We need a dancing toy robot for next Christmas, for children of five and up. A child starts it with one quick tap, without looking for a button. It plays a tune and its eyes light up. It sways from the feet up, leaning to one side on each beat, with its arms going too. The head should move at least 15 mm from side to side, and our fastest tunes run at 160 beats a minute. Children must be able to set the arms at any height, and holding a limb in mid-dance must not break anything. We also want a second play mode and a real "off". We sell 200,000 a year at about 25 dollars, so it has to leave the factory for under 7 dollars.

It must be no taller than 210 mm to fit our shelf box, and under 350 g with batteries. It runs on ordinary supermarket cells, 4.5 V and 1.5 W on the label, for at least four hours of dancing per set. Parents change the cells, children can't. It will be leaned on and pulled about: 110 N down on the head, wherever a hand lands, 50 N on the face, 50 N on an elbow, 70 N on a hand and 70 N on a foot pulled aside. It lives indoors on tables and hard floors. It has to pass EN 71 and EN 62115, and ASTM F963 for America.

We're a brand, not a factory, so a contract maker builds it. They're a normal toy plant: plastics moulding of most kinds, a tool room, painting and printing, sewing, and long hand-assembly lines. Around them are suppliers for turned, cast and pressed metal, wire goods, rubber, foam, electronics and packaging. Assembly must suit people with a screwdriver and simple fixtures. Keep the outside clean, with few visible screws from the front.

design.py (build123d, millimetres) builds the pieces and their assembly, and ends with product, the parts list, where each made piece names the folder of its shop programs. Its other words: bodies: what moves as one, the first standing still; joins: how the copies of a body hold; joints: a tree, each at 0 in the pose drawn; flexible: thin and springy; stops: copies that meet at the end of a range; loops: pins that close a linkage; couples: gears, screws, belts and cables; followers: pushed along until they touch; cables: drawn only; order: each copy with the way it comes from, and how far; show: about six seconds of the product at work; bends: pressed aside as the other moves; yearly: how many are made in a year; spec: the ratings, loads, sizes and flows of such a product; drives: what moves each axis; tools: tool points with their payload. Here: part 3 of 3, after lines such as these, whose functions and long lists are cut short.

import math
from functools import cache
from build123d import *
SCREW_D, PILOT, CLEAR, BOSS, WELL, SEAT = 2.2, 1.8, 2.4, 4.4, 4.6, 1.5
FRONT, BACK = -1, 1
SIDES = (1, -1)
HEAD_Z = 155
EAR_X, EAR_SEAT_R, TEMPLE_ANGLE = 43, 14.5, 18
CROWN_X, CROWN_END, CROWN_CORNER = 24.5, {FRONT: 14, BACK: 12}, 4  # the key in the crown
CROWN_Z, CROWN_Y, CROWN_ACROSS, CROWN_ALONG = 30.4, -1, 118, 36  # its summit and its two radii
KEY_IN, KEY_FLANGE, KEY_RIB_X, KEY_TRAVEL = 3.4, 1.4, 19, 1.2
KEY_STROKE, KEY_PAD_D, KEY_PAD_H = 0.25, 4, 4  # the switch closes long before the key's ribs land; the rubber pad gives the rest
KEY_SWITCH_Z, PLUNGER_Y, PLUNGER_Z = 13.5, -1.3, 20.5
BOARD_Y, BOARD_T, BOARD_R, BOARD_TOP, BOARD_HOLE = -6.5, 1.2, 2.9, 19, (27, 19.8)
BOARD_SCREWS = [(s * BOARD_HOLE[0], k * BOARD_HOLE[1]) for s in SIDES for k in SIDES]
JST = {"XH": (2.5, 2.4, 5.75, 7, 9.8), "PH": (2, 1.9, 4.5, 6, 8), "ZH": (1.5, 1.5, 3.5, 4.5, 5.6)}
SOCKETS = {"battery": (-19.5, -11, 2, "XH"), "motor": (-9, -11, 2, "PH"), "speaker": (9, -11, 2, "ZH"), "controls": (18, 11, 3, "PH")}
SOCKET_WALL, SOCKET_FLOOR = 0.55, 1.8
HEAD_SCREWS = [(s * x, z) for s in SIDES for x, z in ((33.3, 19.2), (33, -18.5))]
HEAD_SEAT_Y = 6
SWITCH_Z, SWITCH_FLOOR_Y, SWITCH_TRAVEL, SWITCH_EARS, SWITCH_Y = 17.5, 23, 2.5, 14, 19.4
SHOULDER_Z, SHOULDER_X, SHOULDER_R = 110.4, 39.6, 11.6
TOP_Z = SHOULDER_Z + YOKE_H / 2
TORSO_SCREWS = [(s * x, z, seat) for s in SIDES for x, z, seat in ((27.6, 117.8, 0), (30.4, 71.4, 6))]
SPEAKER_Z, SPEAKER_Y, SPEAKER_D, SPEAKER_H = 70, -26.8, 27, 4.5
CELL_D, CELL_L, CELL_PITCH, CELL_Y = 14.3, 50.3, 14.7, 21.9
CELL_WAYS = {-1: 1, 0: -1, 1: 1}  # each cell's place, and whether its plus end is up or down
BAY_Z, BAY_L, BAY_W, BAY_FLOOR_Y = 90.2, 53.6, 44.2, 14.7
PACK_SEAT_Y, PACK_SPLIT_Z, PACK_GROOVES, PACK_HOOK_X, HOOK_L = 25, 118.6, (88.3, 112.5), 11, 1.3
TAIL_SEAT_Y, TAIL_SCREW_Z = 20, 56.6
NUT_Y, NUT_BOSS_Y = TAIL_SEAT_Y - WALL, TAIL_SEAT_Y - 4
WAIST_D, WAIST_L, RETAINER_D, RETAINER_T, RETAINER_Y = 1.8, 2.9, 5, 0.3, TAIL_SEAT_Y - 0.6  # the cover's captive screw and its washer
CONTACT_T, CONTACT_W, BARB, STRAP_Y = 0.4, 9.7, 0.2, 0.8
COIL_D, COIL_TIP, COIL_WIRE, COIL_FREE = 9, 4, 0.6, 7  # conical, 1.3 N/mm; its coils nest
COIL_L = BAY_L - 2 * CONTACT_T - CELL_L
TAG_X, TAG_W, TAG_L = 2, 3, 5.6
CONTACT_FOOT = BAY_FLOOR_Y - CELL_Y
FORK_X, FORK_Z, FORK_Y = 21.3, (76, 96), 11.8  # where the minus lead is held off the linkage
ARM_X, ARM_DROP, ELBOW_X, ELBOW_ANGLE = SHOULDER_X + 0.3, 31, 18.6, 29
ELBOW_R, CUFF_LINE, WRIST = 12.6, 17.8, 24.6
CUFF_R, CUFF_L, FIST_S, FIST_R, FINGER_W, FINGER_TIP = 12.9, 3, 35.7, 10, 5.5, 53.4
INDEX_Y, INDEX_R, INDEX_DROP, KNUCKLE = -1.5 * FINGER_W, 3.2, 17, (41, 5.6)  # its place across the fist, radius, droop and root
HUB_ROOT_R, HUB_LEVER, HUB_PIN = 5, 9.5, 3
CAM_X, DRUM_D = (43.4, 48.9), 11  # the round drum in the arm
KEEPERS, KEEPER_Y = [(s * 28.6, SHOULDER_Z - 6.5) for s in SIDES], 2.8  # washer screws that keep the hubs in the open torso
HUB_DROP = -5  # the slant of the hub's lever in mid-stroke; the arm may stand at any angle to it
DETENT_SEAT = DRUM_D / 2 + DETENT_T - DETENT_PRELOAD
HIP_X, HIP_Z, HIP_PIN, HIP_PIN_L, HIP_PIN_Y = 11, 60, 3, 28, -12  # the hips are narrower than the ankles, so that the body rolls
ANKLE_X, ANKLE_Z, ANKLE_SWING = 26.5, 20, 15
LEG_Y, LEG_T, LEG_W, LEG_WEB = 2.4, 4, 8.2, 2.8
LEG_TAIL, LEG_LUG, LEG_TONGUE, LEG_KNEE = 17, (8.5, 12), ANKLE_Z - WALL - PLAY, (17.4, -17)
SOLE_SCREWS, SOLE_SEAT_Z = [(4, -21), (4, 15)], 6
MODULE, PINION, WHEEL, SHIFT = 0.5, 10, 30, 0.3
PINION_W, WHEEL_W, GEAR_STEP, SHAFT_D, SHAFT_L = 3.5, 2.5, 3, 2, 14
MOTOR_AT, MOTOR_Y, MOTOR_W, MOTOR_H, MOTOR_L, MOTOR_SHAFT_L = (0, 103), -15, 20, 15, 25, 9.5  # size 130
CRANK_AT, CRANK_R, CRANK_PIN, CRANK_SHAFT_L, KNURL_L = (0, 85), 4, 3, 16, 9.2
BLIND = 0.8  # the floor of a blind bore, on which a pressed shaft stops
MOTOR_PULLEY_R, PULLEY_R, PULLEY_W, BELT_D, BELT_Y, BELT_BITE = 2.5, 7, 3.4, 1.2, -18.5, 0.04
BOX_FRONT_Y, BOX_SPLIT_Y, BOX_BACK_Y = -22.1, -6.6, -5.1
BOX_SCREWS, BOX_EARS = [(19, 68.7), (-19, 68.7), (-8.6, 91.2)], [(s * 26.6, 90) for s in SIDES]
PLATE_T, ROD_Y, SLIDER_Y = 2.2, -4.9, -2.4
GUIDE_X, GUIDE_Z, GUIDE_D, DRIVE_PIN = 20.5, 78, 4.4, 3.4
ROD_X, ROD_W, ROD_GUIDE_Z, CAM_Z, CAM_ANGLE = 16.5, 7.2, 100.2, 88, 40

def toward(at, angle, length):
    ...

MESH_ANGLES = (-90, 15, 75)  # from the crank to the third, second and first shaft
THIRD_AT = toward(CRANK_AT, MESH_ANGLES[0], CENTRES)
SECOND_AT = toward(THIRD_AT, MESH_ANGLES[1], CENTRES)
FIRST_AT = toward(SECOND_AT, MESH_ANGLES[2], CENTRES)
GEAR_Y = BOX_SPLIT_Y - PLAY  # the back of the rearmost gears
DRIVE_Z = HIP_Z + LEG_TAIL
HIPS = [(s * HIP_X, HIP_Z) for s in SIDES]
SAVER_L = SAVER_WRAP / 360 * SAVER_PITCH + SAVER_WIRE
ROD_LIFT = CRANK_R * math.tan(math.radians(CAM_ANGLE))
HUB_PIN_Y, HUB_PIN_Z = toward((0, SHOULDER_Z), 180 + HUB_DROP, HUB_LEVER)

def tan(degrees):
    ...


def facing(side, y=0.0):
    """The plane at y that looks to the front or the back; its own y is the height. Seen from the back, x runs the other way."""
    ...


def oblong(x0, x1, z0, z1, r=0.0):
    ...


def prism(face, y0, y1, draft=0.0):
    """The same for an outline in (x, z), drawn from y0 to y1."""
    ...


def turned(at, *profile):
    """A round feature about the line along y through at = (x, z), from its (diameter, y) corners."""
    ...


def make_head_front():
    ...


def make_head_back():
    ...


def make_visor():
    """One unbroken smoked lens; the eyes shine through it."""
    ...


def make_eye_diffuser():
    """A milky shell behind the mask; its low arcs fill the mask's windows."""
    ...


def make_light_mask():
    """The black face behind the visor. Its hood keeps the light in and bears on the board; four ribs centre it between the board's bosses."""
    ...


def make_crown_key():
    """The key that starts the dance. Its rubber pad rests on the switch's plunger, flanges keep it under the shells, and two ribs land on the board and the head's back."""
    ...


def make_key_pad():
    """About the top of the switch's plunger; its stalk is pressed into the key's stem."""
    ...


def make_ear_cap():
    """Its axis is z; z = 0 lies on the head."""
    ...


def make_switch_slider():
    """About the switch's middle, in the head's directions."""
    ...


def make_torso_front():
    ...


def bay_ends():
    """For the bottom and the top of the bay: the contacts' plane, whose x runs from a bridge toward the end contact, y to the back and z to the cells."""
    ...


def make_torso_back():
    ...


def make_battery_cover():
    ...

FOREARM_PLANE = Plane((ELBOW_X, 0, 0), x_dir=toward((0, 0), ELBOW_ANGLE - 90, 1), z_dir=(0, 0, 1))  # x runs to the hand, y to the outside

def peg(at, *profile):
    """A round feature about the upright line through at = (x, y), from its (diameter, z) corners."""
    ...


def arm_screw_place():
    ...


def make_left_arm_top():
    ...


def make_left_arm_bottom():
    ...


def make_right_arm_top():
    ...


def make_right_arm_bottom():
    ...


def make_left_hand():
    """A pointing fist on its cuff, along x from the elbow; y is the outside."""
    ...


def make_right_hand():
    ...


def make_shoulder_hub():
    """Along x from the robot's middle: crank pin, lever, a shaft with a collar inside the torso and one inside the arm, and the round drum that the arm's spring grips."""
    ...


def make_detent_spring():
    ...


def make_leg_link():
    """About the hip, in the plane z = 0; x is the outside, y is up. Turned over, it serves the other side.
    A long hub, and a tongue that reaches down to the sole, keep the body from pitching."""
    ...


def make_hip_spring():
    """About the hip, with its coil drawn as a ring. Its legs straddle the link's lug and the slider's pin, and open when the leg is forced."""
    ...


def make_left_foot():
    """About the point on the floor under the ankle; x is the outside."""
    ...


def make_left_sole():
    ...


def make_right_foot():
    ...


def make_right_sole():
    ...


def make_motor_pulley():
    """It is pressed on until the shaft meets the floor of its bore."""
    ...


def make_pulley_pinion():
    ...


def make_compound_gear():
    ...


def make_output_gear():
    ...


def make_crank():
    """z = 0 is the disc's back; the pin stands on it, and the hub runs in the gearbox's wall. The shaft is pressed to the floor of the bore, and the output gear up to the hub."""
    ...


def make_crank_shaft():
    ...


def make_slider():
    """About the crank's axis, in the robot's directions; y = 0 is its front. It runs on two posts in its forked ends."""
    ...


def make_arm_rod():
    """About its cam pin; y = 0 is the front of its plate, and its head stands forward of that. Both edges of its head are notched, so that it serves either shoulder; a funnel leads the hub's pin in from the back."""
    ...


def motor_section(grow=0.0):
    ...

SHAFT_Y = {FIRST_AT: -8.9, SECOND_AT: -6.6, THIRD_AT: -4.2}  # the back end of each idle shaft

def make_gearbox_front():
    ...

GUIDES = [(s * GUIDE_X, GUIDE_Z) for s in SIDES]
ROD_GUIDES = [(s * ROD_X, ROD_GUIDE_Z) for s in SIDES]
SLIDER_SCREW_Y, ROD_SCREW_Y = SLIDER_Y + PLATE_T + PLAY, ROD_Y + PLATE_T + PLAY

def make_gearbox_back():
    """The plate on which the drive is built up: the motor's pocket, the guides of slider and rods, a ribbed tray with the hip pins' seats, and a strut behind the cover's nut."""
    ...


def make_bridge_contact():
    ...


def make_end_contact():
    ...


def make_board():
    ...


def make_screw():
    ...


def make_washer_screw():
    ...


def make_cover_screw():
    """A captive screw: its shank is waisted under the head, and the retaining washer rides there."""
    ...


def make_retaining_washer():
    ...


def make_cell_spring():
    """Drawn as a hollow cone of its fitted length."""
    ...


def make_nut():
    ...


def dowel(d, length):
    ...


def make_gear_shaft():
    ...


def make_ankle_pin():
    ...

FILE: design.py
def make_hip_pin():
    return dowel(HIP_PIN, HIP_PIN_L)


TERMINALS = [(s * 4, MOTOR_H / 2 - 0.6, -1.2 - MOTOR_L) for s in SIDES]


def make_motor():
    with BuildPart() as p:
        extrude(motor_section(), MOTOR_L, dir=(0, 0, -1))
        add([peg((0, 0), (6, 0), (6, 1.6)), peg((0, 0), (10, -MOTOR_L), (10, -MOTOR_L - 2))])
        with Locations(*[(x, y - 0.2, z + 0.2) for x, y, z in TERMINALS]):
            Box(1.8, 0.4, 2.2)
        add(peg((0, 0), (SHAFT_D + 0.06, 2), (SHAFT_D + 0.06, -MOTOR_L - 1)), mode=Mode.SUBTRACT)
    return p.part


def make_motor_shaft():
    with BuildPart() as p:
        add(peg((0, 0), (SHAFT_D, -MOTOR_L - 0.9), (SHAFT_D, MOTOR_SHAFT_L - 0.2), (SHAFT_D - 0.4, MOTOR_SHAFT_L)))
    return p.part


def make_belt():
    """About the motor's axis, in the plane z = 0."""
    far = (FIRST_AT[0] - MOTOR_AT[0], FIRST_AT[1] - MOTOR_AT[1])
    heading, spread = math.degrees(math.atan2(far[1], far[0])), math.degrees(math.acos((MOTOR_PULLEY_R - PULLEY_R) / math.hypot(*far)))
    small = [toward((0, 0), heading + a, MOTOR_PULLEY_R - BELT_BITE) for a in (spread, 180, -spread)]
    large = [toward(far, heading + a, PULLEY_R - BELT_BITE) for a in (-spread, 0, spread)]
    with BuildPart() as p:
        with BuildLine() as run:
            span = Line(small[2], large[0])
            ThreePointArc(*large)
            Line(large[2], small[0])
            ThreePointArc(*small)
        with BuildSketch(Plane(span @ 0, z_dir=span % 0)):
            Circle(BELT_D / 2)
        sweep(path=run.line)
    return p.part


def make_cell():
    with BuildPart() as p:
        add(peg((0, 0), (13.5, 0), (CELL_D, 0.5), (CELL_D, 48.6), (13.5, 49.1), (5.1, 49.1), (5.1, CELL_L)))
    return p.part


SPEAKER_PADS = [(s * 3, -9.2, 3.2) for s in SIDES]


def make_speaker():
    with BuildPart() as p:
        add(peg((0, 0), (SPEAKER_D, 0), (SPEAKER_D, 2), (22, 2.6), (13, 2.6), (13, SPEAKER_H)))
        add(peg((0, 0), (SPEAKER_D - 2.4, 0), (9, 1.2)), mode=Mode.SUBTRACT)
        with Locations(*[(x, y, z - 0.4) for x, y, z in SPEAKER_PADS]):
            Box(2.4, 2.4, 0.8)
    return p.part


def make_switch():
    """z = 0 is its front; the lever moves along x."""
    with BuildPart() as p:
        with BuildSketch():
            RectangleRounded(2 * SWITCH_EARS + 5, 6.4, 2)
            with Locations(*[(s * SWITCH_EARS, 0) for s in SIDES]):
                Circle(CLEAR / 2, mode=Mode.SUBTRACT)
        extrude(amount=-0.6)
        with Locations((0, 0, -3.6)):
            Box(17, 6.4, 6)
        with Locations(*[(x, y, -8) for x in (-5, 0, 5) for y in (-1.8, 1.8)]):
            Box(1.6, 0.5, 3)
        with Locations((0, 0, -1.4)):
            Box(5.1 + 2 * SWITCH_TRAVEL, 4.1, 2.1, mode=Mode.SUBTRACT)
        Box(3.1 + 2 * SWITCH_TRAVEL, 3.1, 1, mode=Mode.SUBTRACT)
    return p.part


def make_switch_lever():
    with BuildPart() as p:
        with Locations((0, 0, -1.4)):
            Box(5, 4, 2)
        with Locations((0, 0, 2.2)):
            Box(3, 3, 5.2)
    return p.part


def make_key_switch():
    """In the head's directions, about the top of its plunger."""
    middle = KEY_SWITCH_Z - PLUNGER_Z
    with BuildPart() as p:
        add(prism(oblong(-3.75, 3.75, middle - 3.5, middle + 3.5), BOARD_Y + BOARD_T - PLUNGER_Y, 3.5))
        add(peg((0, 0), (5.1, middle - 0.2), (5.1, middle + 2.5), (3.6, middle + 2.5), (3.6, 0)), mode=Mode.SUBTRACT)
    return p.part


def make_key_plunger():
    middle = KEY_SWITCH_Z - PLUNGER_Z
    with BuildPart() as p:
        add(peg((0, 0), (5, middle + 1), (5, middle + 2.5), (3.5, middle + 2.5), (3.5, 0)))
    return p.part


def header_sizes(name):
    """Length, width and height of that lead's JST header, and the height with the plug in."""
    *_, pins, series = SOCKETS[name]
    pitch, ends, *rest = JST[series]
    return pitch * pins + ends, *rest


def socket(name):
    length, width, high, _ = header_sizes(name)
    with BuildPart() as p:
        Box(length, width, high, align=(Align.CENTER, Align.CENTER, Align.MIN))
        with BuildSketch(Plane.XY.offset(SOCKET_FLOOR)):
            Rectangle(length - 2 * SOCKET_WALL, width - 2 * SOCKET_WALL)
            with Locations((0, width / 2 - 0.25)):
                Rectangle(1.2, 1.2)  # its keyway
        extrude(amount=high, mode=Mode.SUBTRACT)
    return p.part


def plug(name):
    length, width, high, mated = header_sizes(name)
    grip, neck = 0.04, high + 0.6
    with BuildPart() as p:
        with BuildSketch(Plane.XY.offset(SOCKET_FLOOR)):
            Rectangle(length - 2 * SOCKET_WALL + grip, width - 2 * SOCKET_WALL + grip)
            with Locations((0, width / 2 - 0.35)):
                Rectangle(1, 0.6)
        extrude(amount=neck - SOCKET_FLOOR)
        with BuildSketch(Plane.XY.offset(neck)):
            Rectangle(length - 0.1, width - 0.1)
        extrude(amount=mated - neck)
    return p.part


def make_socket():
    return socket("motor")


def make_large_socket():
    return socket("battery")


def make_small_socket():
    return socket("speaker")


def make_wide_socket():
    return socket("controls")


def make_plug():
    return plug("motor")


def make_large_plug():
    return plug("battery")


def make_small_plug():
    return plug("speaker")


def make_wide_plug():
    return plug("controls")

def make_fuse():
    """A radial resettable fuse; one lead is soldered to a tag at the origin, the other takes the wire."""
    with BuildPart() as p:
        add(turned((-1.5, 6), (5.6, -1.1), (5.6, 1.1)))
        add([peg((0, 0), (2, 0), (0.6, 0.9), (0.6, 4.5)), peg((-3, 0), (0.6, 1.5), (0.6, 4.5))])
    return p.part


# ================================================================ assembly
def from_back(at, y, turn=0.0):
    """Places a piece whose z points to the back."""
    return Pos(at[0], y, at[1]) * Rot(-90, 0, 0) * Rot(0, 0, turn)


def from_front(at, y, turn=0.0):
    """Places a piece whose z points to the front."""
    return Pos(at[0], y, at[1]) * Rot(90, 0, 0) * Rot(0, 0, turn)


def meshed(wheel_turn, way):
    """How a pinion stands that lies in that direction from its wheel."""
    return way + 180 + 180 / PINION + (way - wheel_turn) * WHEEL / PINION


THIRD_TURN = meshed(0, MESH_ANGLES[0])
SECOND_TURN = meshed(THIRD_TURN, MESH_ANGLES[1])
FIRST_TURN = meshed(SECOND_TURN, MESH_ANGLES[2])
HEAD = Pos(0, 0, HEAD_Z)
SHOULDER = {s: Pos(s * ARM_X, 0, SHOULDER_Z) * Rot(ARM_DROP, 0, 0) for s in SIDES}
FOOT = {s: Pos(s * ANKLE_X, LEG_Y, 0) for s in SIDES}
UNDER = Rot(180, 0, 0)
SOCKET_AT = {name: HEAD * facing(BACK, BOARD_Y + BOARD_T).location * Pos(x, z) for name, (x, z, *_) in SOCKETS.items()}
FUSE_AT = bay_ends()[1].location * Pos(CELL_PITCH + TAG_X, CONTACT_FOOT - TAG_L + 2.3, CONTACT_T)
SWITCH_AT = HEAD * from_back((0, SWITCH_Z), SWITCH_Y)
PLUNGER_AT = HEAD * Pos(0, PLUNGER_Y, PLUNGER_Z)
MINUS_ENDS = [bay_ends()[plus < 0].location * Pos(k * CELL_PITCH, 0, CONTACT_T) for k, plus in CELL_WAYS.items()]

if __name__ == "__main__":
    tapping, washer_head = make_screw(), make_washer_screw()
    ear, hub, detent, rod, leg, pin = make_ear_cap(), make_shoulder_hub(), make_detent_spring(), make_arm_rod(), make_leg_link(), make_ankle_pin()
    compound, shaft, cell, bridge, end = make_compound_gear(), make_gear_shaft(), make_cell(), make_bridge_contact(), make_end_contact()
    coil, saver, hip_pin = make_cell_spring(), make_hip_spring(), make_hip_pin()
    assembly = Compound(children=[
        make_torso_front(),  # Torso front-1
        make_torso_back(),  # Torso back-1
        make_battery_cover(),  # Battery cover-1
        from_back((0, TAIL_SCREW_Z), TAIL_SEAT_Y + SEAT) * make_cover_screw(),  # Cover screw-1
        from_back((0, TAIL_SCREW_Z), RETAINER_Y) * make_retaining_washer(),  # Retaining washer-1
        from_front((0, TAIL_SCREW_Z), NUT_Y) * make_nut(),  # Nut-1
        *[Pos(k * CELL_PITCH, CELL_Y, BAY_Z) * Rot(0, 90 - 90 * plus, 0) * Pos(0, 0, (COIL_L - CELL_L) / 2) * cell for k, plus in CELL_WAYS.items()],  # Cell
        *[place * coil for place in MINUS_ENDS],  # Cell spring
        *[plane.location * Pos(-CELL_PITCH / 2, 0, 0) * bridge for plane in bay_ends()],  # Bridge contact
        *[plane.location * Pos(CELL_PITCH, 0, 0) * end for plane in bay_ends()],  # End contact
        FUSE_AT * make_fuse(),  # Fuse-1
        from_back((0, SPEAKER_Z), SPEAKER_Y) * make_speaker(),  # Speaker-1
        *[from_back((x, z), seat + SEAT) * tapping for x, z, seat in TORSO_SCREWS],  # Screw
        HEAD * make_head_front(),  # Head front-1
        HEAD * make_head_back(),  # Head back-1
        *[HEAD * from_back(at, HEAD_SEAT_Y + SEAT) * tapping for at in HEAD_SCREWS],  # Screw
        HEAD * make_visor(),  # Visor-1
        HEAD * make_eye_diffuser(),  # Eye diffuser-1
        HEAD * make_light_mask(),  # Light mask-1
        HEAD * make_crown_key(),  # Crown key-1
        PLUNGER_AT * make_key_pad(),  # Key pad-1
        PLUNGER_AT * make_key_switch(),  # Key switch-1
        PLUNGER_AT * make_key_plunger(),  # Key plunger-1
        HEAD * facing(BACK, BOARD_Y).location * make_board(),  # Board-1
        *[HEAD * from_back(at, BOARD_Y + BOARD_T) * tapping for at in BOARD_SCREWS],  # Screw
        SOCKET_AT["battery"] * make_large_socket(),  # Large socket-1
        SOCKET_AT["battery"] * make_large_plug(),  # Large plug-1
        SOCKET_AT["motor"] * make_socket(),  # Socket-1
        SOCKET_AT["motor"] * make_plug(),  # Plug-1
        SOCKET_AT["speaker"] * make_small_socket(),  # Small socket-1
        SOCKET_AT["speaker"] * make_small_plug(),  # Small plug-1
        SOCKET_AT["controls"] * make_wide_socket(),  # Wide socket-1
        SOCKET_AT["controls"] * make_wide_plug(),  # Wide plug-1
        *[HEAD * Pos(s * (EAR_X + 0.1), 0, 0) * Rot(0, s * 90, 0) * Rot(0, 0, 90) * ear for s in SIDES],  # Ear cap
        SWITCH_AT * make_switch(),  # Switch-1
        SWITCH_AT * make_switch_lever(),  # Switch lever-1
        HEAD * Pos(0, 0, SWITCH_Z) * make_switch_slider(),  # Switch slider-1
        make_gearbox_front(),  # Gearbox front-1
        make_gearbox_back(),  # Gearbox back-1
        *[from_back(at, BOX_BACK_Y) * tapping for at in BOX_SCREWS + BOX_EARS],  # Screw
        from_front(MOTOR_AT, MOTOR_Y) * make_motor(),  # Motor-1
        from_front(MOTOR_AT, MOTOR_Y) * make_motor_shaft(),  # Motor shaft-1
        from_front(MOTOR_AT, BELT_Y + PULLEY_W / 2) * make_motor_pulley(),  # Motor pulley-1
        from_front(MOTOR_AT, BELT_Y) * make_belt(),  # Belt-1
        *[from_front(at, y) * shaft for at, y in SHAFT_Y.items()],  # Gear shaft
        from_front(FIRST_AT, GEAR_Y - 2 * GEAR_STEP, FIRST_TURN) * make_pulley_pinion(),  # Pulley pinion-1
        from_front(SECOND_AT, GEAR_Y - GEAR_STEP, SECOND_TURN) * compound,  # Compound gear-1
        from_front(THIRD_AT, GEAR_Y, THIRD_TURN) * compound,  # Compound gear-2
        from_front(CRANK_AT, GEAR_Y) * make_output_gear(),  # Output gear-1
        from_front(CRANK_AT, ROD_Y + PLATE_T - BLIND) * make_crank_shaft(),  # Crank shaft-1
        from_front(CRANK_AT, ROD_Y + PLATE_T) * make_crank(),  # Crank-1
        Pos(CRANK_AT[0], SLIDER_Y, CRANK_AT[1]) * make_slider(),  # Slider-1
        *[Pos(s * ROD_X, ROD_Y, CAM_Z) * rod for s in SIDES],  # Arm rod
        *[from_back(at, y) * washer_head for places, y in ((ROD_GUIDES, ROD_SCREW_Y), (GUIDES, SLIDER_SCREW_Y), (KEEPERS, KEEPER_Y)) for at in places],  # Washer screw
        *[Pos(0, 0, SHOULDER_Z) * Rot(HUB_DROP, 0, 0) * Rot(0, 90 - 90 * s, 0) * hub for s in SIDES],  # Shoulder hub
        *[SHOULDER[s] * Pos(s * (sum(CAM_X) / 2 - ARM_X), 0, -DETENT_SEAT) * detent for s in SIDES],  # Detent spring
        SHOULDER[1] * make_left_arm_top(),  # Left arm top-1
        SHOULDER[1] * make_left_arm_bottom(),  # Left arm bottom-1
        SHOULDER[1] * FOREARM_PLANE.location * make_left_hand(),  # Left hand-1
        SHOULDER[-1] * make_right_arm_top(),  # Right arm top-1
        SHOULDER[-1] * make_right_arm_bottom(),  # Right arm bottom-1
        SHOULDER[-1] * Pos(-ELBOW_X, 0, 0) * Rot(0, 0, -90 - ELBOW_ANGLE) * make_right_hand(),  # Right hand-1
        *[SHOULDER[s] * Pos(s * arm_screw_place()[0], arm_screw_place()[1], -SEAT) * UNDER * tapping for s in SIDES],  # Screw
        *[Pos(s * HIP_X, LEG_Y, HIP_Z) * Rot(0, 0, 90 - 90 * s) * Rot(90, 0, 0) * leg for s in SIDES],  # Leg link
        *[from_back(at, HIP_PIN_Y) * hip_pin for at in HIPS],  # Hip pin
        *[from_front(at, LEG_Y + LEG_T / 2 + SAVER_L) * saver for at in HIPS],  # Hip spring
        *[from_back((s * ANKLE_X, ANKLE_Z), LEG_Y - 6) * pin for s in SIDES],  # Ankle pin
        FOOT[1] * make_left_foot(),  # Left foot-1
        FOOT[1] * make_left_sole(),  # Left sole-1
        FOOT[-1] * make_right_foot(),  # Right foot-1
        FOOT[-1] * make_right_sole(),  # Right sole-1
        *[FOOT[s] * Pos(s * x, y, SOLE_SEAT_Z - SEAT) * UNDER * tapping for s in SIDES for x, y in SOLE_SCREWS],  # Screw
        *[HEAD * from_front((s * SWITCH_EARS, SWITCH_Z), SWITCH_Y - 0.6) * tapping for s in SIDES],  # Screw
    ])


def copies(name, *numbers):
    return [f"{name}-{k}" for k in numbers]


def made(material, finish, *names, **more):
    return {name: {"folder": name.lower().replace(" ", "_"), "material": material, "finish": finish, **more} for name in names}


def put(names, way, travel, **more):
    return {"put": [names] if isinstance(names, str) else names, "from": way, "travel": travel, **more}


def hinge(name, on, moves, at, axis, **more):
    return {"name": name, "type": "hinge", "on": on, "moves": moves, "at": list(at), "axis": axis, **more}


def slide(name, moves, at, axis, reach, **more):
    return {"name": name, "type": "slide", "on": "body", "moves": moves, "at": list(at), "axis": axis, "range": [-reach, reach], **more}


def slot(slotted, pinned, at, axis, along):
    return {"between": [slotted, pinned], "type": "slot", "at": list(at), "axis": axis, "along": along}


def spot(place, x=0.0, y=0.0, z=0.0):
    return [round(v, 2) for v in (place * Pos(x, y, z)).position]


def wire(colour, *points):
    """A 28 AWG lead inside the body; each point is a place and a direction."""
    return {"d": 0.9, "finish": f"{colour} plastic", "through": [["body", list(at), list(way)] for at, way in points]}


def plug_pin(name, pin):
    """Where the lead enters that pin of the plug."""
    *_, pins, series = SOCKETS[name]
    pitch, *_, mated = JST[series]
    return spot(SOCKET_AT[name], pitch * (pin - (pins + 1) / 2), 0, mated)


def up_the_neck(x, y, name, pin):
    """A lead's way from the torso through the neck to its plug."""
    end = plug_pin(name, pin)
    return [((x, y, TOP_Z - 4), Z), ((x, y, TOP_Z + 5), Z), ((end[0], end[1] + 5, end[2] - 5), Z), (end, FORE)]


X, Y, Z, FORE, DOWN = [1, 0, 0], [0, 1, 0], [0, 0, 1], [0, -1, 0], [0, 0, -1]
NAMES = {1: ("left", "Left", 1), -1: ("right", "Right", 2)}
ARM_UP = [0, -math.sin(math.radians(ARM_DROP)), math.cos(math.radians(ARM_DROP))]
ARM_DOWN = [-v for v in ARM_UP]
HIP_SWING = math.degrees(math.atan(CRANK_R / LEG_TAIL))
SHOULDER_SWING = [math.degrees(math.asin((SHOULDER_Z - HUB_PIN_Z - s * ROD_LIFT) / HUB_LEVER)) - HUB_DROP for s in SIDES]
RATIO = PULLEY_R / MOTOR_PULLEY_R * (WHEEL / PINION) ** 3
MOTOR_RPM, MOTOR_NM, LIMIT_NM, EFFICIENCY = 7500, 0.00065, 0.0013, 0.62  # the board limits the motor to 0.5 A, before the belt slips
WHITE, BLACK, NATURAL = "#f4f4f4 plastic", "#1b1c1e plastic", "#eeeae2 plastic"
MOTOR = "brushed DC motor, size 130, 4.5 V 1 W, knurled shaft, with suppression capacitors"
SWITCH = "slide switch, two poles, on-off-on 2 A, mounting ears 28 apart"
KEY_SWITCH = f"tact switch 7.5 x 7, side push, 1.6 N, {KEY_STROKE} mm travel, 50 mA"
MINUS_TAG = spot(bay_ends()[0].location, CELL_PITCH + TAG_X, CONTACT_FOOT - TAG_L + 0.4, CONTACT_T)
FINGERTIP = spot(SHOULDER[1] * FOREARM_PLANE.location, FINGER_TIP + INDEX_R, INDEX_Y, 0)
TERMINAL = [spot(from_front(MOTOR_AT, MOTOR_Y), *at) for at in TERMINALS]
PAD = [spot(from_back((0, SPEAKER_Z), SPEAKER_Y), *at) for at in SPEAKER_PADS]
PLUGS = ["Large plug-1", "Plug-1", "Small plug-1", "Wide plug-1"]
SOCKET_COPIES = ["Large socket-1", "Socket-1", "Small socket-1", "Wide socket-1"]
COILS = {"Cell spring-1": "Bridge contact-1", "Cell spring-2": "Bridge contact-2", "Cell spring-3": "End contact-1"}


def lug(x, pole):
    """The end of one of the mode switch's lugs."""
    return spot(SWITCH_AT, x, 1.8 * pole, -9.5)


def service_loop(start, pin):
    """A lead from the mode switch to its plug. It hangs in the back of the head, long enough for the plug to be reached while the shells are held apart."""
    end, lane = plug_pin("controls", pin), 1.2 * pin
    return [(start, FORE), ((start[0], 2.6 + lane, HEAD_Z + 10), DOWN), ((-7, 12 + 2 * lane, HEAD_Z - 14), [-1, 0.6, 0]), ((end[0], 15, HEAD_Z + 2), [0, -0.2, 1]), (end, FORE)]


def limb_bodies(s):
    side, Side, k = NAMES[s]
    return {f"{side} foot": [f"{Side} foot-1", f"{Side} sole-1", f"Ankle pin-{k}", *copies("Screw", 18 + 2 * k, 19 + 2 * k)],
            f"{side} leg": [f"Leg link-{k}", f"Hip spring-{k}"], f"{side} rod": [f"Arm rod-{k}"], f"{side} hub": [f"Shoulder hub-{k}"],
            f"{side} arm": [f"{Side} arm top-1", f"{Side} arm bottom-1", f"{Side} hand-1", f"Detent spring-{k}", f"Screw-{17 + k}"]}


def leg_joints(s):
    """The chain starts at the left foot, which stays on the floor: up the left leg to the body, and down the right one."""
    side = NAMES[s][0]
    # The ankles are free, and the floor sets them: 5.5 degrees each way in the dance. They reach their stops only when the toy is picked up.
    ankle = hinge(f"{side} ankle", *(f"{side} foot", f"{side} leg")[::s], (s * ANKLE_X, LEG_Y, ANKLE_Z), Y, range=[-ANKLE_SWING, ANKLE_SWING], holds_by="load", lifted=True)
    hip = hinge(f"{side} hip", *(f"{side} leg", "body")[::s], (s * HIP_X, LEG_Y, HIP_Z), Y, range=[-HIP_SWING, HIP_SWING])
    return [ankle, hip][::s]


def arm_joints(s):
    side, Side, k = NAMES[s]
    shoulder = (s * SHOULDER_X, 0, SHOULDER_Z)
    return [slide(f"{side} rod", f"{side} rod", (s * ROD_X, ROD_Y + PLATE_T / 2, ROD_GUIDE_Z), Z, ROD_LIFT),
            hinge(f"{side} shoulder", "body", f"{side} hub", shoulder, X, range=SHOULDER_SWING),
            hinge(f"{side} arm setting", f"{side} hub", f"{side} arm", shoulder, X, holds_by=[f"Detent spring-{k}", f"Shoulder hub-{k}"])]


def limb_loops(s):
    side, plate = NAMES[s][0], SLIDER_Y + PLATE_T / 2
    return [slot(f"{side} leg", "slider", (s * HIP_X, LEG_Y + (LEG_T + SAVER_L) / 2, DRIVE_Z), Y, Z),
            slot("slider", f"{side} rod", (s * ROD_X, plate, CAM_Z), Y, [1, 0, s * tan(CAM_ANGLE)]),
            slot(f"{side} rod", f"{side} hub", (s * (ROD_X + 2.6), HUB_PIN_Y, HUB_PIN_Z), X, Y)]


def limb_groups(s):
    side, Side, k = NAMES[s]
    return [{"group": f"{side} leg", "steps": [{"put": [f"{Side} foot-1"]}, put(f"Leg link-{k}", Z, 32), {"put": [f"Ankle pin-{k}"], "path": [[0, 8.2, 0], [0, 0, -25]]},
                                               put(f"{Side} sole-1", DOWN, 30), put(copies("Screw", 18 + 2 * k, 19 + 2 * k), DOWN, 15), put(f"Hip spring-{k}", Y, 10)]},
            {"group": f"{side} arm", "steps": [{"put": [f"{Side} arm bottom-1"]}, put(f"Detent spring-{k}", ARM_UP, 20), put(f"Shoulder hub-{k}", ARM_UP, 20),
                                               put(f"{Side} hand-1", ARM_UP, 30), put(f"{Side} arm top-1", ARM_UP, 25), put(f"Screw-{17 + k}", ARM_DOWN, 22)]}]


def sway(crank):
    """A step of the dance. Both soles stay on the floor: the hips swing 13 degrees, and the body rolls 8 degrees over the ankles."""
    hip, splay = math.atan(CRANK_R * math.sin(math.radians(crank)) / LEG_TAIL), ANKLE_X - HIP_X
    lean = round(math.degrees(hip - math.atan(splay * math.sin(hip) / (HIP_X + splay * math.cos(hip)))), 2)
    return {"move": {"crank": crank, "left ankle": lean, "right ankle": -lean}, "seconds": 0.08, "steady": True}


product = {
    "name": "Robo Beats dancing toy robot",
    "yearly": 200000,
    "pieces": {
        **made("ABS", WHITE, "Torso front", "Torso back", "Battery cover", "Head front", "Head back", "Crown key", "Switch slider",
               "Left arm top", "Left arm bottom", "Right arm top", "Right arm bottom"),
        **made("ABS", BLACK, "Ear cap", "Light mask", "Left foot", "Left sole", "Right foot", "Right sole"),
        **made("PVC", BLACK, "Left hand", "Right hand"),
        **made("PC", "#202428 clear plastic", "Visor"),
        **made("PC", "#5fd4f5 plastic", "Eye diffuser"),
        **made("ABS", "#d9d6cc plastic", "Gearbox front", "Gearbox back"),
        **made("acetal (POM)", NATURAL, "Motor pulley", "Pulley pinion", "Compound gear", "Output gear", "Crank", "Slider", "Arm rod", "Shoulder hub"),
        **made("PA6-GF30", NATURAL, "Leg link"),
        **made("cold-heading steel C10C", "nickel", "Crank shaft"),
        **made("stainless spring steel 301", "stainless steel", "Detent spring", flexible=True),
        **made("rubber NBR", "black rubber", "Key pad", flexible=True),
        **made("spring steel", "steel", "Hip spring", flexible=True),
        **made("steel DC01", "nickel", "Bridge contact", "End contact"),
        **made("FR4", "green", "Board"),
        "Screw": {"bought": "TAPPING 2.2x6.5"},
        "Washer screw": {"bought": "washer-head tapping screw 2.2 x 4.5", "material": "steel", "finish": "zinc steel", "grams": 0.3,
                         "threads": [{"male": True, "d": SCREW_D, "pitch": -0.99, "from": [0, 0, 0], "to": [0, 0, -4.5]}]},
        "Cover screw": {"bought": "captive pan-head screw M2.5 x 6, waisted", "material": "steel", "finish": "zinc steel", "grams": 0.4,
                        "threads": [{"male": True, "d": 2.5, "pitch": 0.45, "from": [0, 0, -WAIST_L], "to": [0, 0, -6]}]},
        "Retaining washer": {"bought": "push-on retaining washer for M2.5 captive screws", "material": "spring steel", "finish": "zinc steel", "grams": 0.04, "flexible": True},
        "Nut": {"bought": "ISO4032 M2.5"},
        "Gear shaft": {"bought": "ISO2338 2x14"},
        "Ankle pin": {"bought": "ISO2338 2x12"},
        "Hip pin": {"bought": "ISO2338 3x28"},
        "Cell": {"bought": "CELL AA"},
        "Cell spring": {"bought": f"conical AA battery spring {COIL_D} / {COIL_TIP}, wire {COIL_WIRE}, free length {COIL_FREE}", "material": "spring steel", "finish": "nickel",
                        "grams": 0.2, "flexible": True},
        "Motor": {"bought": MOTOR, "material": "steel", "finish": "zinc steel", "grams": 16},
        "Motor shaft": {"bought": MOTOR, "material": "steel", "finish": "steel", "grams": 0.9},
        "Belt": {"bought": "round drive belt 1.2 x 64", "material": "rubber NBR", "finish": "black rubber", "grams": 0.1},  # drawn stretched to 70
        "Speaker": {"bought": "speaker 27 mm 32 ohm 0.5 W", "material": "steel", "finish": "zinc steel", "grams": 5},
        "Switch": {"bought": SWITCH, "material": "steel", "finish": "zinc steel", "grams": 2},
        "Switch lever": {"bought": SWITCH, "material": "PA6", "finish": "black plastic", "grams": 0.2},
        "Key switch": {"bought": KEY_SWITCH, "material": "PA6", "finish": "black plastic", "grams": 0.5},
        "Key plunger": {"bought": KEY_SWITCH, "material": "PA6", "finish": "black plastic", "grams": 0.1},
        "Fuse": {"bought": "resettable PTC fuse 16 V 1.1 A, radial", "material": "epoxy", "finish": "#d8a82a plastic", "grams": 0.3},
        "Socket": {"bought": "JST PH header B2B-PH-K, 2 A", "material": "PA6", "finish": NATURAL, "grams": 0.15},
        "Plug": {"bought": "JST PH plug PHR-2, 2 A", "material": "PA6", "finish": NATURAL, "grams": 0.1},
        "Large socket": {"bought": "JST XH header B2B-XH-A, 3 A", "material": "PA6", "finish": NATURAL, "grams": 0.25},
        "Large plug": {"bought": "JST XH plug XHP-2, 3 A", "material": "PA6", "finish": NATURAL, "grams": 0.2},
        "Small socket": {"bought": "JST ZH header B2B-ZR, 1 A", "material": "PA6", "finish": NATURAL, "grams": 0.08},
        "Small plug": {"bought": "JST ZH plug ZHR-2, 1 A", "material": "PA6", "finish": NATURAL, "grams": 0.05},
        "Wide socket": {"bought": "JST PH header B3B-PH-K, 2 A", "material": "PA6", "finish": NATURAL, "grams": 0.2},
        "Wide plug": {"bought": "JST PH plug PHR-3, 2 A", "material": "PA6", "finish": NATURAL, "grams": 0.15},
    },
    "bodies": {  # the first is the left foot, on the floor
        **limb_bodies(1), **limb_bodies(-1),
        "body": [*[f"{name}-1" for name in ("Torso front", "Torso back", "Battery cover", "Cover screw", "Retaining washer", "Nut", "Fuse", "Speaker", "Head front", "Head back", "Visor",
                                            "Eye diffuser", "Light mask", "Key switch", "Board", "Switch", "Gearbox front", "Gearbox back", "Motor", "Belt")],
                 *[copy for name in ("Bridge contact", "End contact", "Ear cap", "Hip pin") for copy in copies(name, 1, 2)], *copies("Cell", 1, 2, 3), *copies("Gear shaft", 1, 2, 3),
                 *COILS, *SOCKET_COPIES, *PLUGS, *copies("Screw", *range(1, 18), 24, 25), *copies("Washer screw", *range(1, 7))],
        "rotor": ["Motor shaft-1", "Motor pulley-1"],
        "first gear": ["Pulley pinion-1"],
        "second gear": ["Compound gear-1"],
        "third gear": ["Compound gear-2"],
        "crank": ["Crank shaft-1", "Output gear-1", "Crank-1"],
        "slider": ["Slider-1"],
        "switch": ["Switch lever-1", "Switch slider-1"],
        "key": ["Crown key-1", "Key pad-1"],
        "plunger": ["Key plunger-1"],
    },
    "joins": [
        ["Motor pulley-1", "Motor shaft-1", "press"], ["Output gear-1", "Crank shaft-1", "press"], ["Crank-1", "Crank shaft-1", "press"],
        *[[f"{name} contact-{k}", "Torso back-1", "press"] for name in ("Bridge", "End") for k in (1, 2)],  # barbed
        ["Nut-1", "Torso back-1", "press"],  # the fit holds it until the torso is closed; then the gearbox's strut stands behind it
        ["Key pad-1", "Crown key-1", "press"],
        ["Speaker-1", "Torso front-1", "glue"], ["Eye diffuser-1", "Light mask-1", "glue"],
        *[[f"{Side} arm top-1", f"{Side} arm bottom-1", "glue"] for _, Side, _ in NAMES.values()],  # ABS solvent cement on the two pegs
        ["Fuse-1", "End contact-2", "solder"], *[[coil, plate, "solder"] for coil, plate in COILS.items()],
        *[[name, "Board-1", "solder"] for name in (*SOCKET_COPIES, "Key switch-1")],
        *[[*pair, "press"] for pair in zip(PLUGS, SOCKET_COPIES)],  # friction locks that unplug by hand
    ],
    "joints": [
        *leg_joints(1), *leg_joints(-1),
        *[hinge(name, "body", moves, (x, y, z), Y) for name, moves, (x, z), y in (
            ("crank", "crank", CRANK_AT, GEAR_Y), ("third gear", "third gear", THIRD_AT, GEAR_Y - GEAR_STEP), ("second gear", "second gear", SECOND_AT, GEAR_Y - 2 * GEAR_STEP),
            ("first gear", "first gear", FIRST_AT, BELT_Y), ("motor", "rotor", MOTOR_AT, MOTOR_Y))],
        slide("slider", "slider", (0, SLIDER_Y + PLATE_T / 2, GUIDE_Z), X, CRANK_R),
        *arm_joints(1), *arm_joints(-1),
        slide("mode switch", "switch", (0, SWITCH_Y, HEAD_Z + SWITCH_Z), X, SWITCH_TRAVEL, holds_by=["Switch lever-1", "Switch-1"]),
        slide("crown key", "key", spot(HEAD, 0, CROWN_Y, CROWN_Z - KEY_IN), Z, KEY_TRAVEL, range=[-KEY_TRAVEL, 0], holds_by=["Key pad-1", "Key plunger-1"]),
        slide("key plunger", "plunger", spot(PLUNGER_AT), Z, KEY_TRAVEL, range=[-KEY_TRAVEL, 0]),
    ],
    "stops": [*[{"joint": f"{side} ankle", "at": way * ANKLE_SWING, "between": [f"{Side} foot-1", f"Leg link-{k}"]} for side, Side, k in NAMES.values() for way in SIDES],
              *[{"joint": "mode switch", "at": way * SWITCH_TRAVEL, "between": ["Switch lever-1", "Switch-1"]} for way in SIDES],
              {"joint": "crown key", "at": -KEY_TRAVEL, "between": ["Crown key-1", "Board-1"]}, {"joint": "crown key", "at": 0, "between": ["Crown key-1", "Head front-1"]}],
    "loops": [slot("slider", "crank", (0, SLIDER_Y + PLATE_T / 2, CRANK_AT[1] + CRANK_R), Y, Z), *limb_loops(1), *limb_loops(-1)],
    "couples": [
        {"follows": "third gear", "drive": "crank", "ratio": -WHEEL / PINION, "between": ["Compound gear-2", "Output gear-1"]},
        {"follows": "second gear", "drive": "third gear", "ratio": -WHEEL / PINION, "between": ["Compound gear-1", "Compound gear-2"]},
        {"follows": "first gear", "drive": "second gear", "ratio": -WHEEL / PINION, "between": ["Pulley pinion-1", "Compound gear-1"]},
        {"follows": "motor", "drive": "first gear", "between": ["Motor pulley-1", "Pulley pinion-1"], "belt": "Belt-1"},
    ],
    "followers": [{"joint": "key plunger", "between": ["Key plunger-1", "Key pad-1"], "toward": 1}],  # the switch's dome lifts the key; the plunger is drawn sinking all the way, where the pad really gives
    "bends": [[f"Detent spring-{k}", f"Shoulder hub-{k}"] for k in (1, 2)],
    "tools": [{"on": f"{Side} hand-1", "at": [s * FINGERTIP[0], *FINGERTIP[1:]], "payload_kg": 0} for s, (_, Side, _) in NAMES.items()],  # the hands only point
    "drives": [{"joint": "crank", "by": ["Motor-1", "Motor shaft-1"], "rated": round(MOTOR_NM * RATIO * EFFICIENCY, 3),
                "peak": round(LIMIT_NM * RATIO * EFFICIENCY, 3), "speed": round(MOTOR_RPM * 6 / RATIO)}],
    # Supply: three AA cells, 4.5 V, 0.3 A mean and 0.7 A at most -> plus contact -> PTC fuse -> battery plug -> MOSFET against reversed cells
    # -> controls plug -> slide switch, whose middle place cuts everything and whose second pole tells the mode -> VCC rail.
    # Logic: VCC -> Schottky diode -> 470 uF -> MCP1700 -> 3.0 V rail, 10 mA, for the ATtiny1616 and the tune memory, which works down to 1.65 V.
    # Motor: bridge of four MOSFETs (4 A) on VCC -> motor plug -> 28 AWG pair through the neck. A shunt and the controller's comparator limit it to 0.5 A, and stop it after 1 s at the limit.
    # Speaker: MOSFET stage on VCC, on a pulse-width output of the controller's timer -> speaker plug -> pair through the neck. No brake, no encoder.
    # Eyes: eight blue LEDs on the board, 6 mA each while lit. Crown key: a tact switch on the board.
    "cables": [
        wire("red", (spot(FUSE_AT, -3, 0, 1.5), Z), ((-9, 6, 115.6), X), *up_the_neck(-4, 2, "battery", 1)),
        wire("black", (MINUS_TAG, Z), *[((FORK_X, FORK_Y, z + 1.5), Z) for z in FORK_Z], ((14.5, 10, 109), Z), ((9, 4, 115), [-1, 0, 0]), *up_the_neck(4, 3.5, "battery", 2)),
        *[wire(colour, (TERMINAL[k], Z), *up_the_neck(1.2 - 2.4 * k, 4.5, "motor", k + 1)) for k, colour in enumerate(("orange", "brown"))],
        *[wire("yellow", (PAD[k], [0, 0.35, 1]), ((-6 - 1.2 * k, -23.1, 90), [-1, 0, 1.5]), ((-13.2 - 1.1 * k, -22.6, 101), [0, 0.3, 1]), ((-12.8 - 1.1 * k, -16, 111.6), [0.3, 1, 1]),
               ((-6 - 1.1 * k, -8.5, 115), [0.7, 1, 0.1]), *up_the_neck(-2 - 1.6 * k, -2, "speaker", k + 1)) for k in (0, 1)],
        *[wire(colour, *service_loop(lug(*at), pin)) for colour, at, pin in (("red", (0, 1), 2), ("blue", (5, 1), 3), ("green", (5, -1), 1))],
        wire("blue", (lug(-5, 1), FORE), (spot(SWITCH_AT, 0, 3.4, -12.5), X), (lug(5, 1), Y)), wire("blue", (lug(-5, 1), FORE), (spot(SWITCH_AT, -2.5, 0, -12.4), [1, 0, 0.7]), (lug(0, -1), Y)),
    ],

    # Speaker, motor and switch come with their leads and plugs on; the motor's plug goes ahead of it through the pocket's tail. The battery's leads are soldered on
    # once the contacts are in the bay. The leads are laid in the neck's notch, and plugged in while the head is open.
    "order": [
        *limb_groups(1), *limb_groups(-1),
        {"group": "motor", "steps": [{"put": ["Motor-1", "Motor shaft-1"]}, put("Motor pulley-1", FORE, 12)]},
        {"group": "crank", "steps": [{"put": ["Crank-1"]}, put("Crank shaft-1", FORE, 8)]},
        {"group": "drive", "steps": [
            {"put": ["Gearbox back-1"]}, put("@crank", Y, 18), put("Output gear-1", FORE, 16), put(copies("Gear shaft", 1, 2, 3), FORE, 12),
            put("Compound gear-2", FORE, 16), put("Compound gear-1", FORE, 16), put("Pulley pinion-1", FORE, 14), put("@motor", FORE, 25), put("Belt-1", FORE, 12),
            put("Gearbox front-1", FORE, 25), put(copies("Screw", 13, 14, 15), Y, 15), put(copies("Arm rod", 1, 2), Y, 25), put(copies("Washer screw", 1, 2), Y, 15),
            put("Slider-1", Y, 15), put(copies("Washer screw", 3, 4), Y, 15), put(copies("Hip pin", 1, 2), Y, 12)]},
        *[{"group": f"contact {k}", "steps": [{"put": [plate]}, put(coil, way, 6)]} for k, ((coil, plate), way) in enumerate(zip(COILS.items(), (Z, DOWN, Z)), 1)],
        {"group": "back", "steps": [{"put": ["Torso back-1"]}, put("Nut-1", FORE, 22), *[put(f"@contact {k}", Y, 25) for k in (1, 2, 3)], put("End contact-2", Y, 25), put("Fuse-1", FORE, 16)]},
        {"group": "board", "steps": [{"put": ["Board-1"]}, put(SOCKET_COPIES, Y, 10), put(["Key switch-1", "Key plunger-1"], Y, 10)]},
        {"group": "mask", "steps": [{"put": ["Light mask-1"]}, put("Eye diffuser-1", Y, 30)]},
        {"group": "key", "steps": [{"put": ["Crown key-1"]}, put("Key pad-1", DOWN, 10)]},
        {"group": "face", "steps": [{"put": ["Head front-1"]}, put("Visor-1", Y, 45), put("@mask", Y, 45), put("@board", Y, 15), put(copies("Screw", 9, 10, 11, 12), Y, 15)]},
        {"group": "head back", "steps": [{"put": ["Head back-1"]}, put("Switch slider-1", FORE, 35), put(["Switch-1", "Switch lever-1"], FORE, 30), put(copies("Screw", 24, 25), FORE, 28)]},
        {"put": ["Torso front-1"]}, put("Speaker-1", Y, 35), put("@drive", Y, 45), put(copies("Screw", 16, 17), Y, 20), put("@left leg", Y, 25), put("@right leg", Y, 25),
        put("@left arm", Y, 25), put("Washer screw-5", Y, 15), put("@right arm", Y, 25), put("Washer screw-6", Y, 15), put("@back", Y, 45), put(copies("Screw", 1, 2, 3, 4), Y, 30),
        put("@face", FORE, 25), put(PLUGS, Y, 12), put("@key", Y, 25), put(copies("Ear cap", 1, 2), Y, 20), put("@head back", Y, 25), put(copies("Screw", 5, 6, 7, 8), Y, 30),
        put(copies("Cell", 1, 2, 3), Y, 25), put("Retaining washer-1", Y, 12),
        # the screw is driven through the washer that lies in the pocket; from then on the washer rides on its waist and keeps it in the cover
        put("Battery cover-1", Y, 20, turn={"at": [0, 30, PACK_SPLIT_Z], "axis": X, "angle": 18.5}), put("Cover screw-1", Y, 15),
    ],
    "show": [{"move": {"mode switch": SWITCH_TRAVEL}, "seconds": 0.3}, {"move": {"crown key": -KEY_TRAVEL}, "seconds": 0.2}, {"move": {"crown key": 0}, "seconds": 0.2},
             {"light": True, "seconds": 0.3}, *[sway(30 * k) for k in range(1, 25)],
             {"move": {f"{side} arm setting": -108 for side in ("left", "right")}, "seconds": 0.9}, *[sway(30 * k) for k in range(25, 49)]],
    "spec": {"grams": 305, "size": [None, None, 185], "volts": 4.5, "watts": 1.5,  # the mass is an estimate, with cells
             # a child leans on the head and on its key, presses the visor, bears on an elbow, pulls a hand and pulls a leg aside
             "loads": [{"on": "Head back-1", "newtons": 110, "way": DOWN, "at": [CROWN_X + 3, 2, HEAD_Z + 27]}, {"joint": "crown key", "newtons": 110}, {"on": "Visor-1", "newtons": 50, "way": Y},
                       {"on": "Left arm top-1", "newtons": 50, "way": DOWN, "at": [ARM_X + ELBOW_X, 0, SHOULDER_Z + ELBOW_R]}, {"on": "Left hand-1", "newtons": 70, "way": X},
                       {"on": "Right foot-1", "newtons": 70, "way": [-1, 0, 0], "at": [-ANKLE_X, LEG_Y, ANKLE_Z]}]},
}
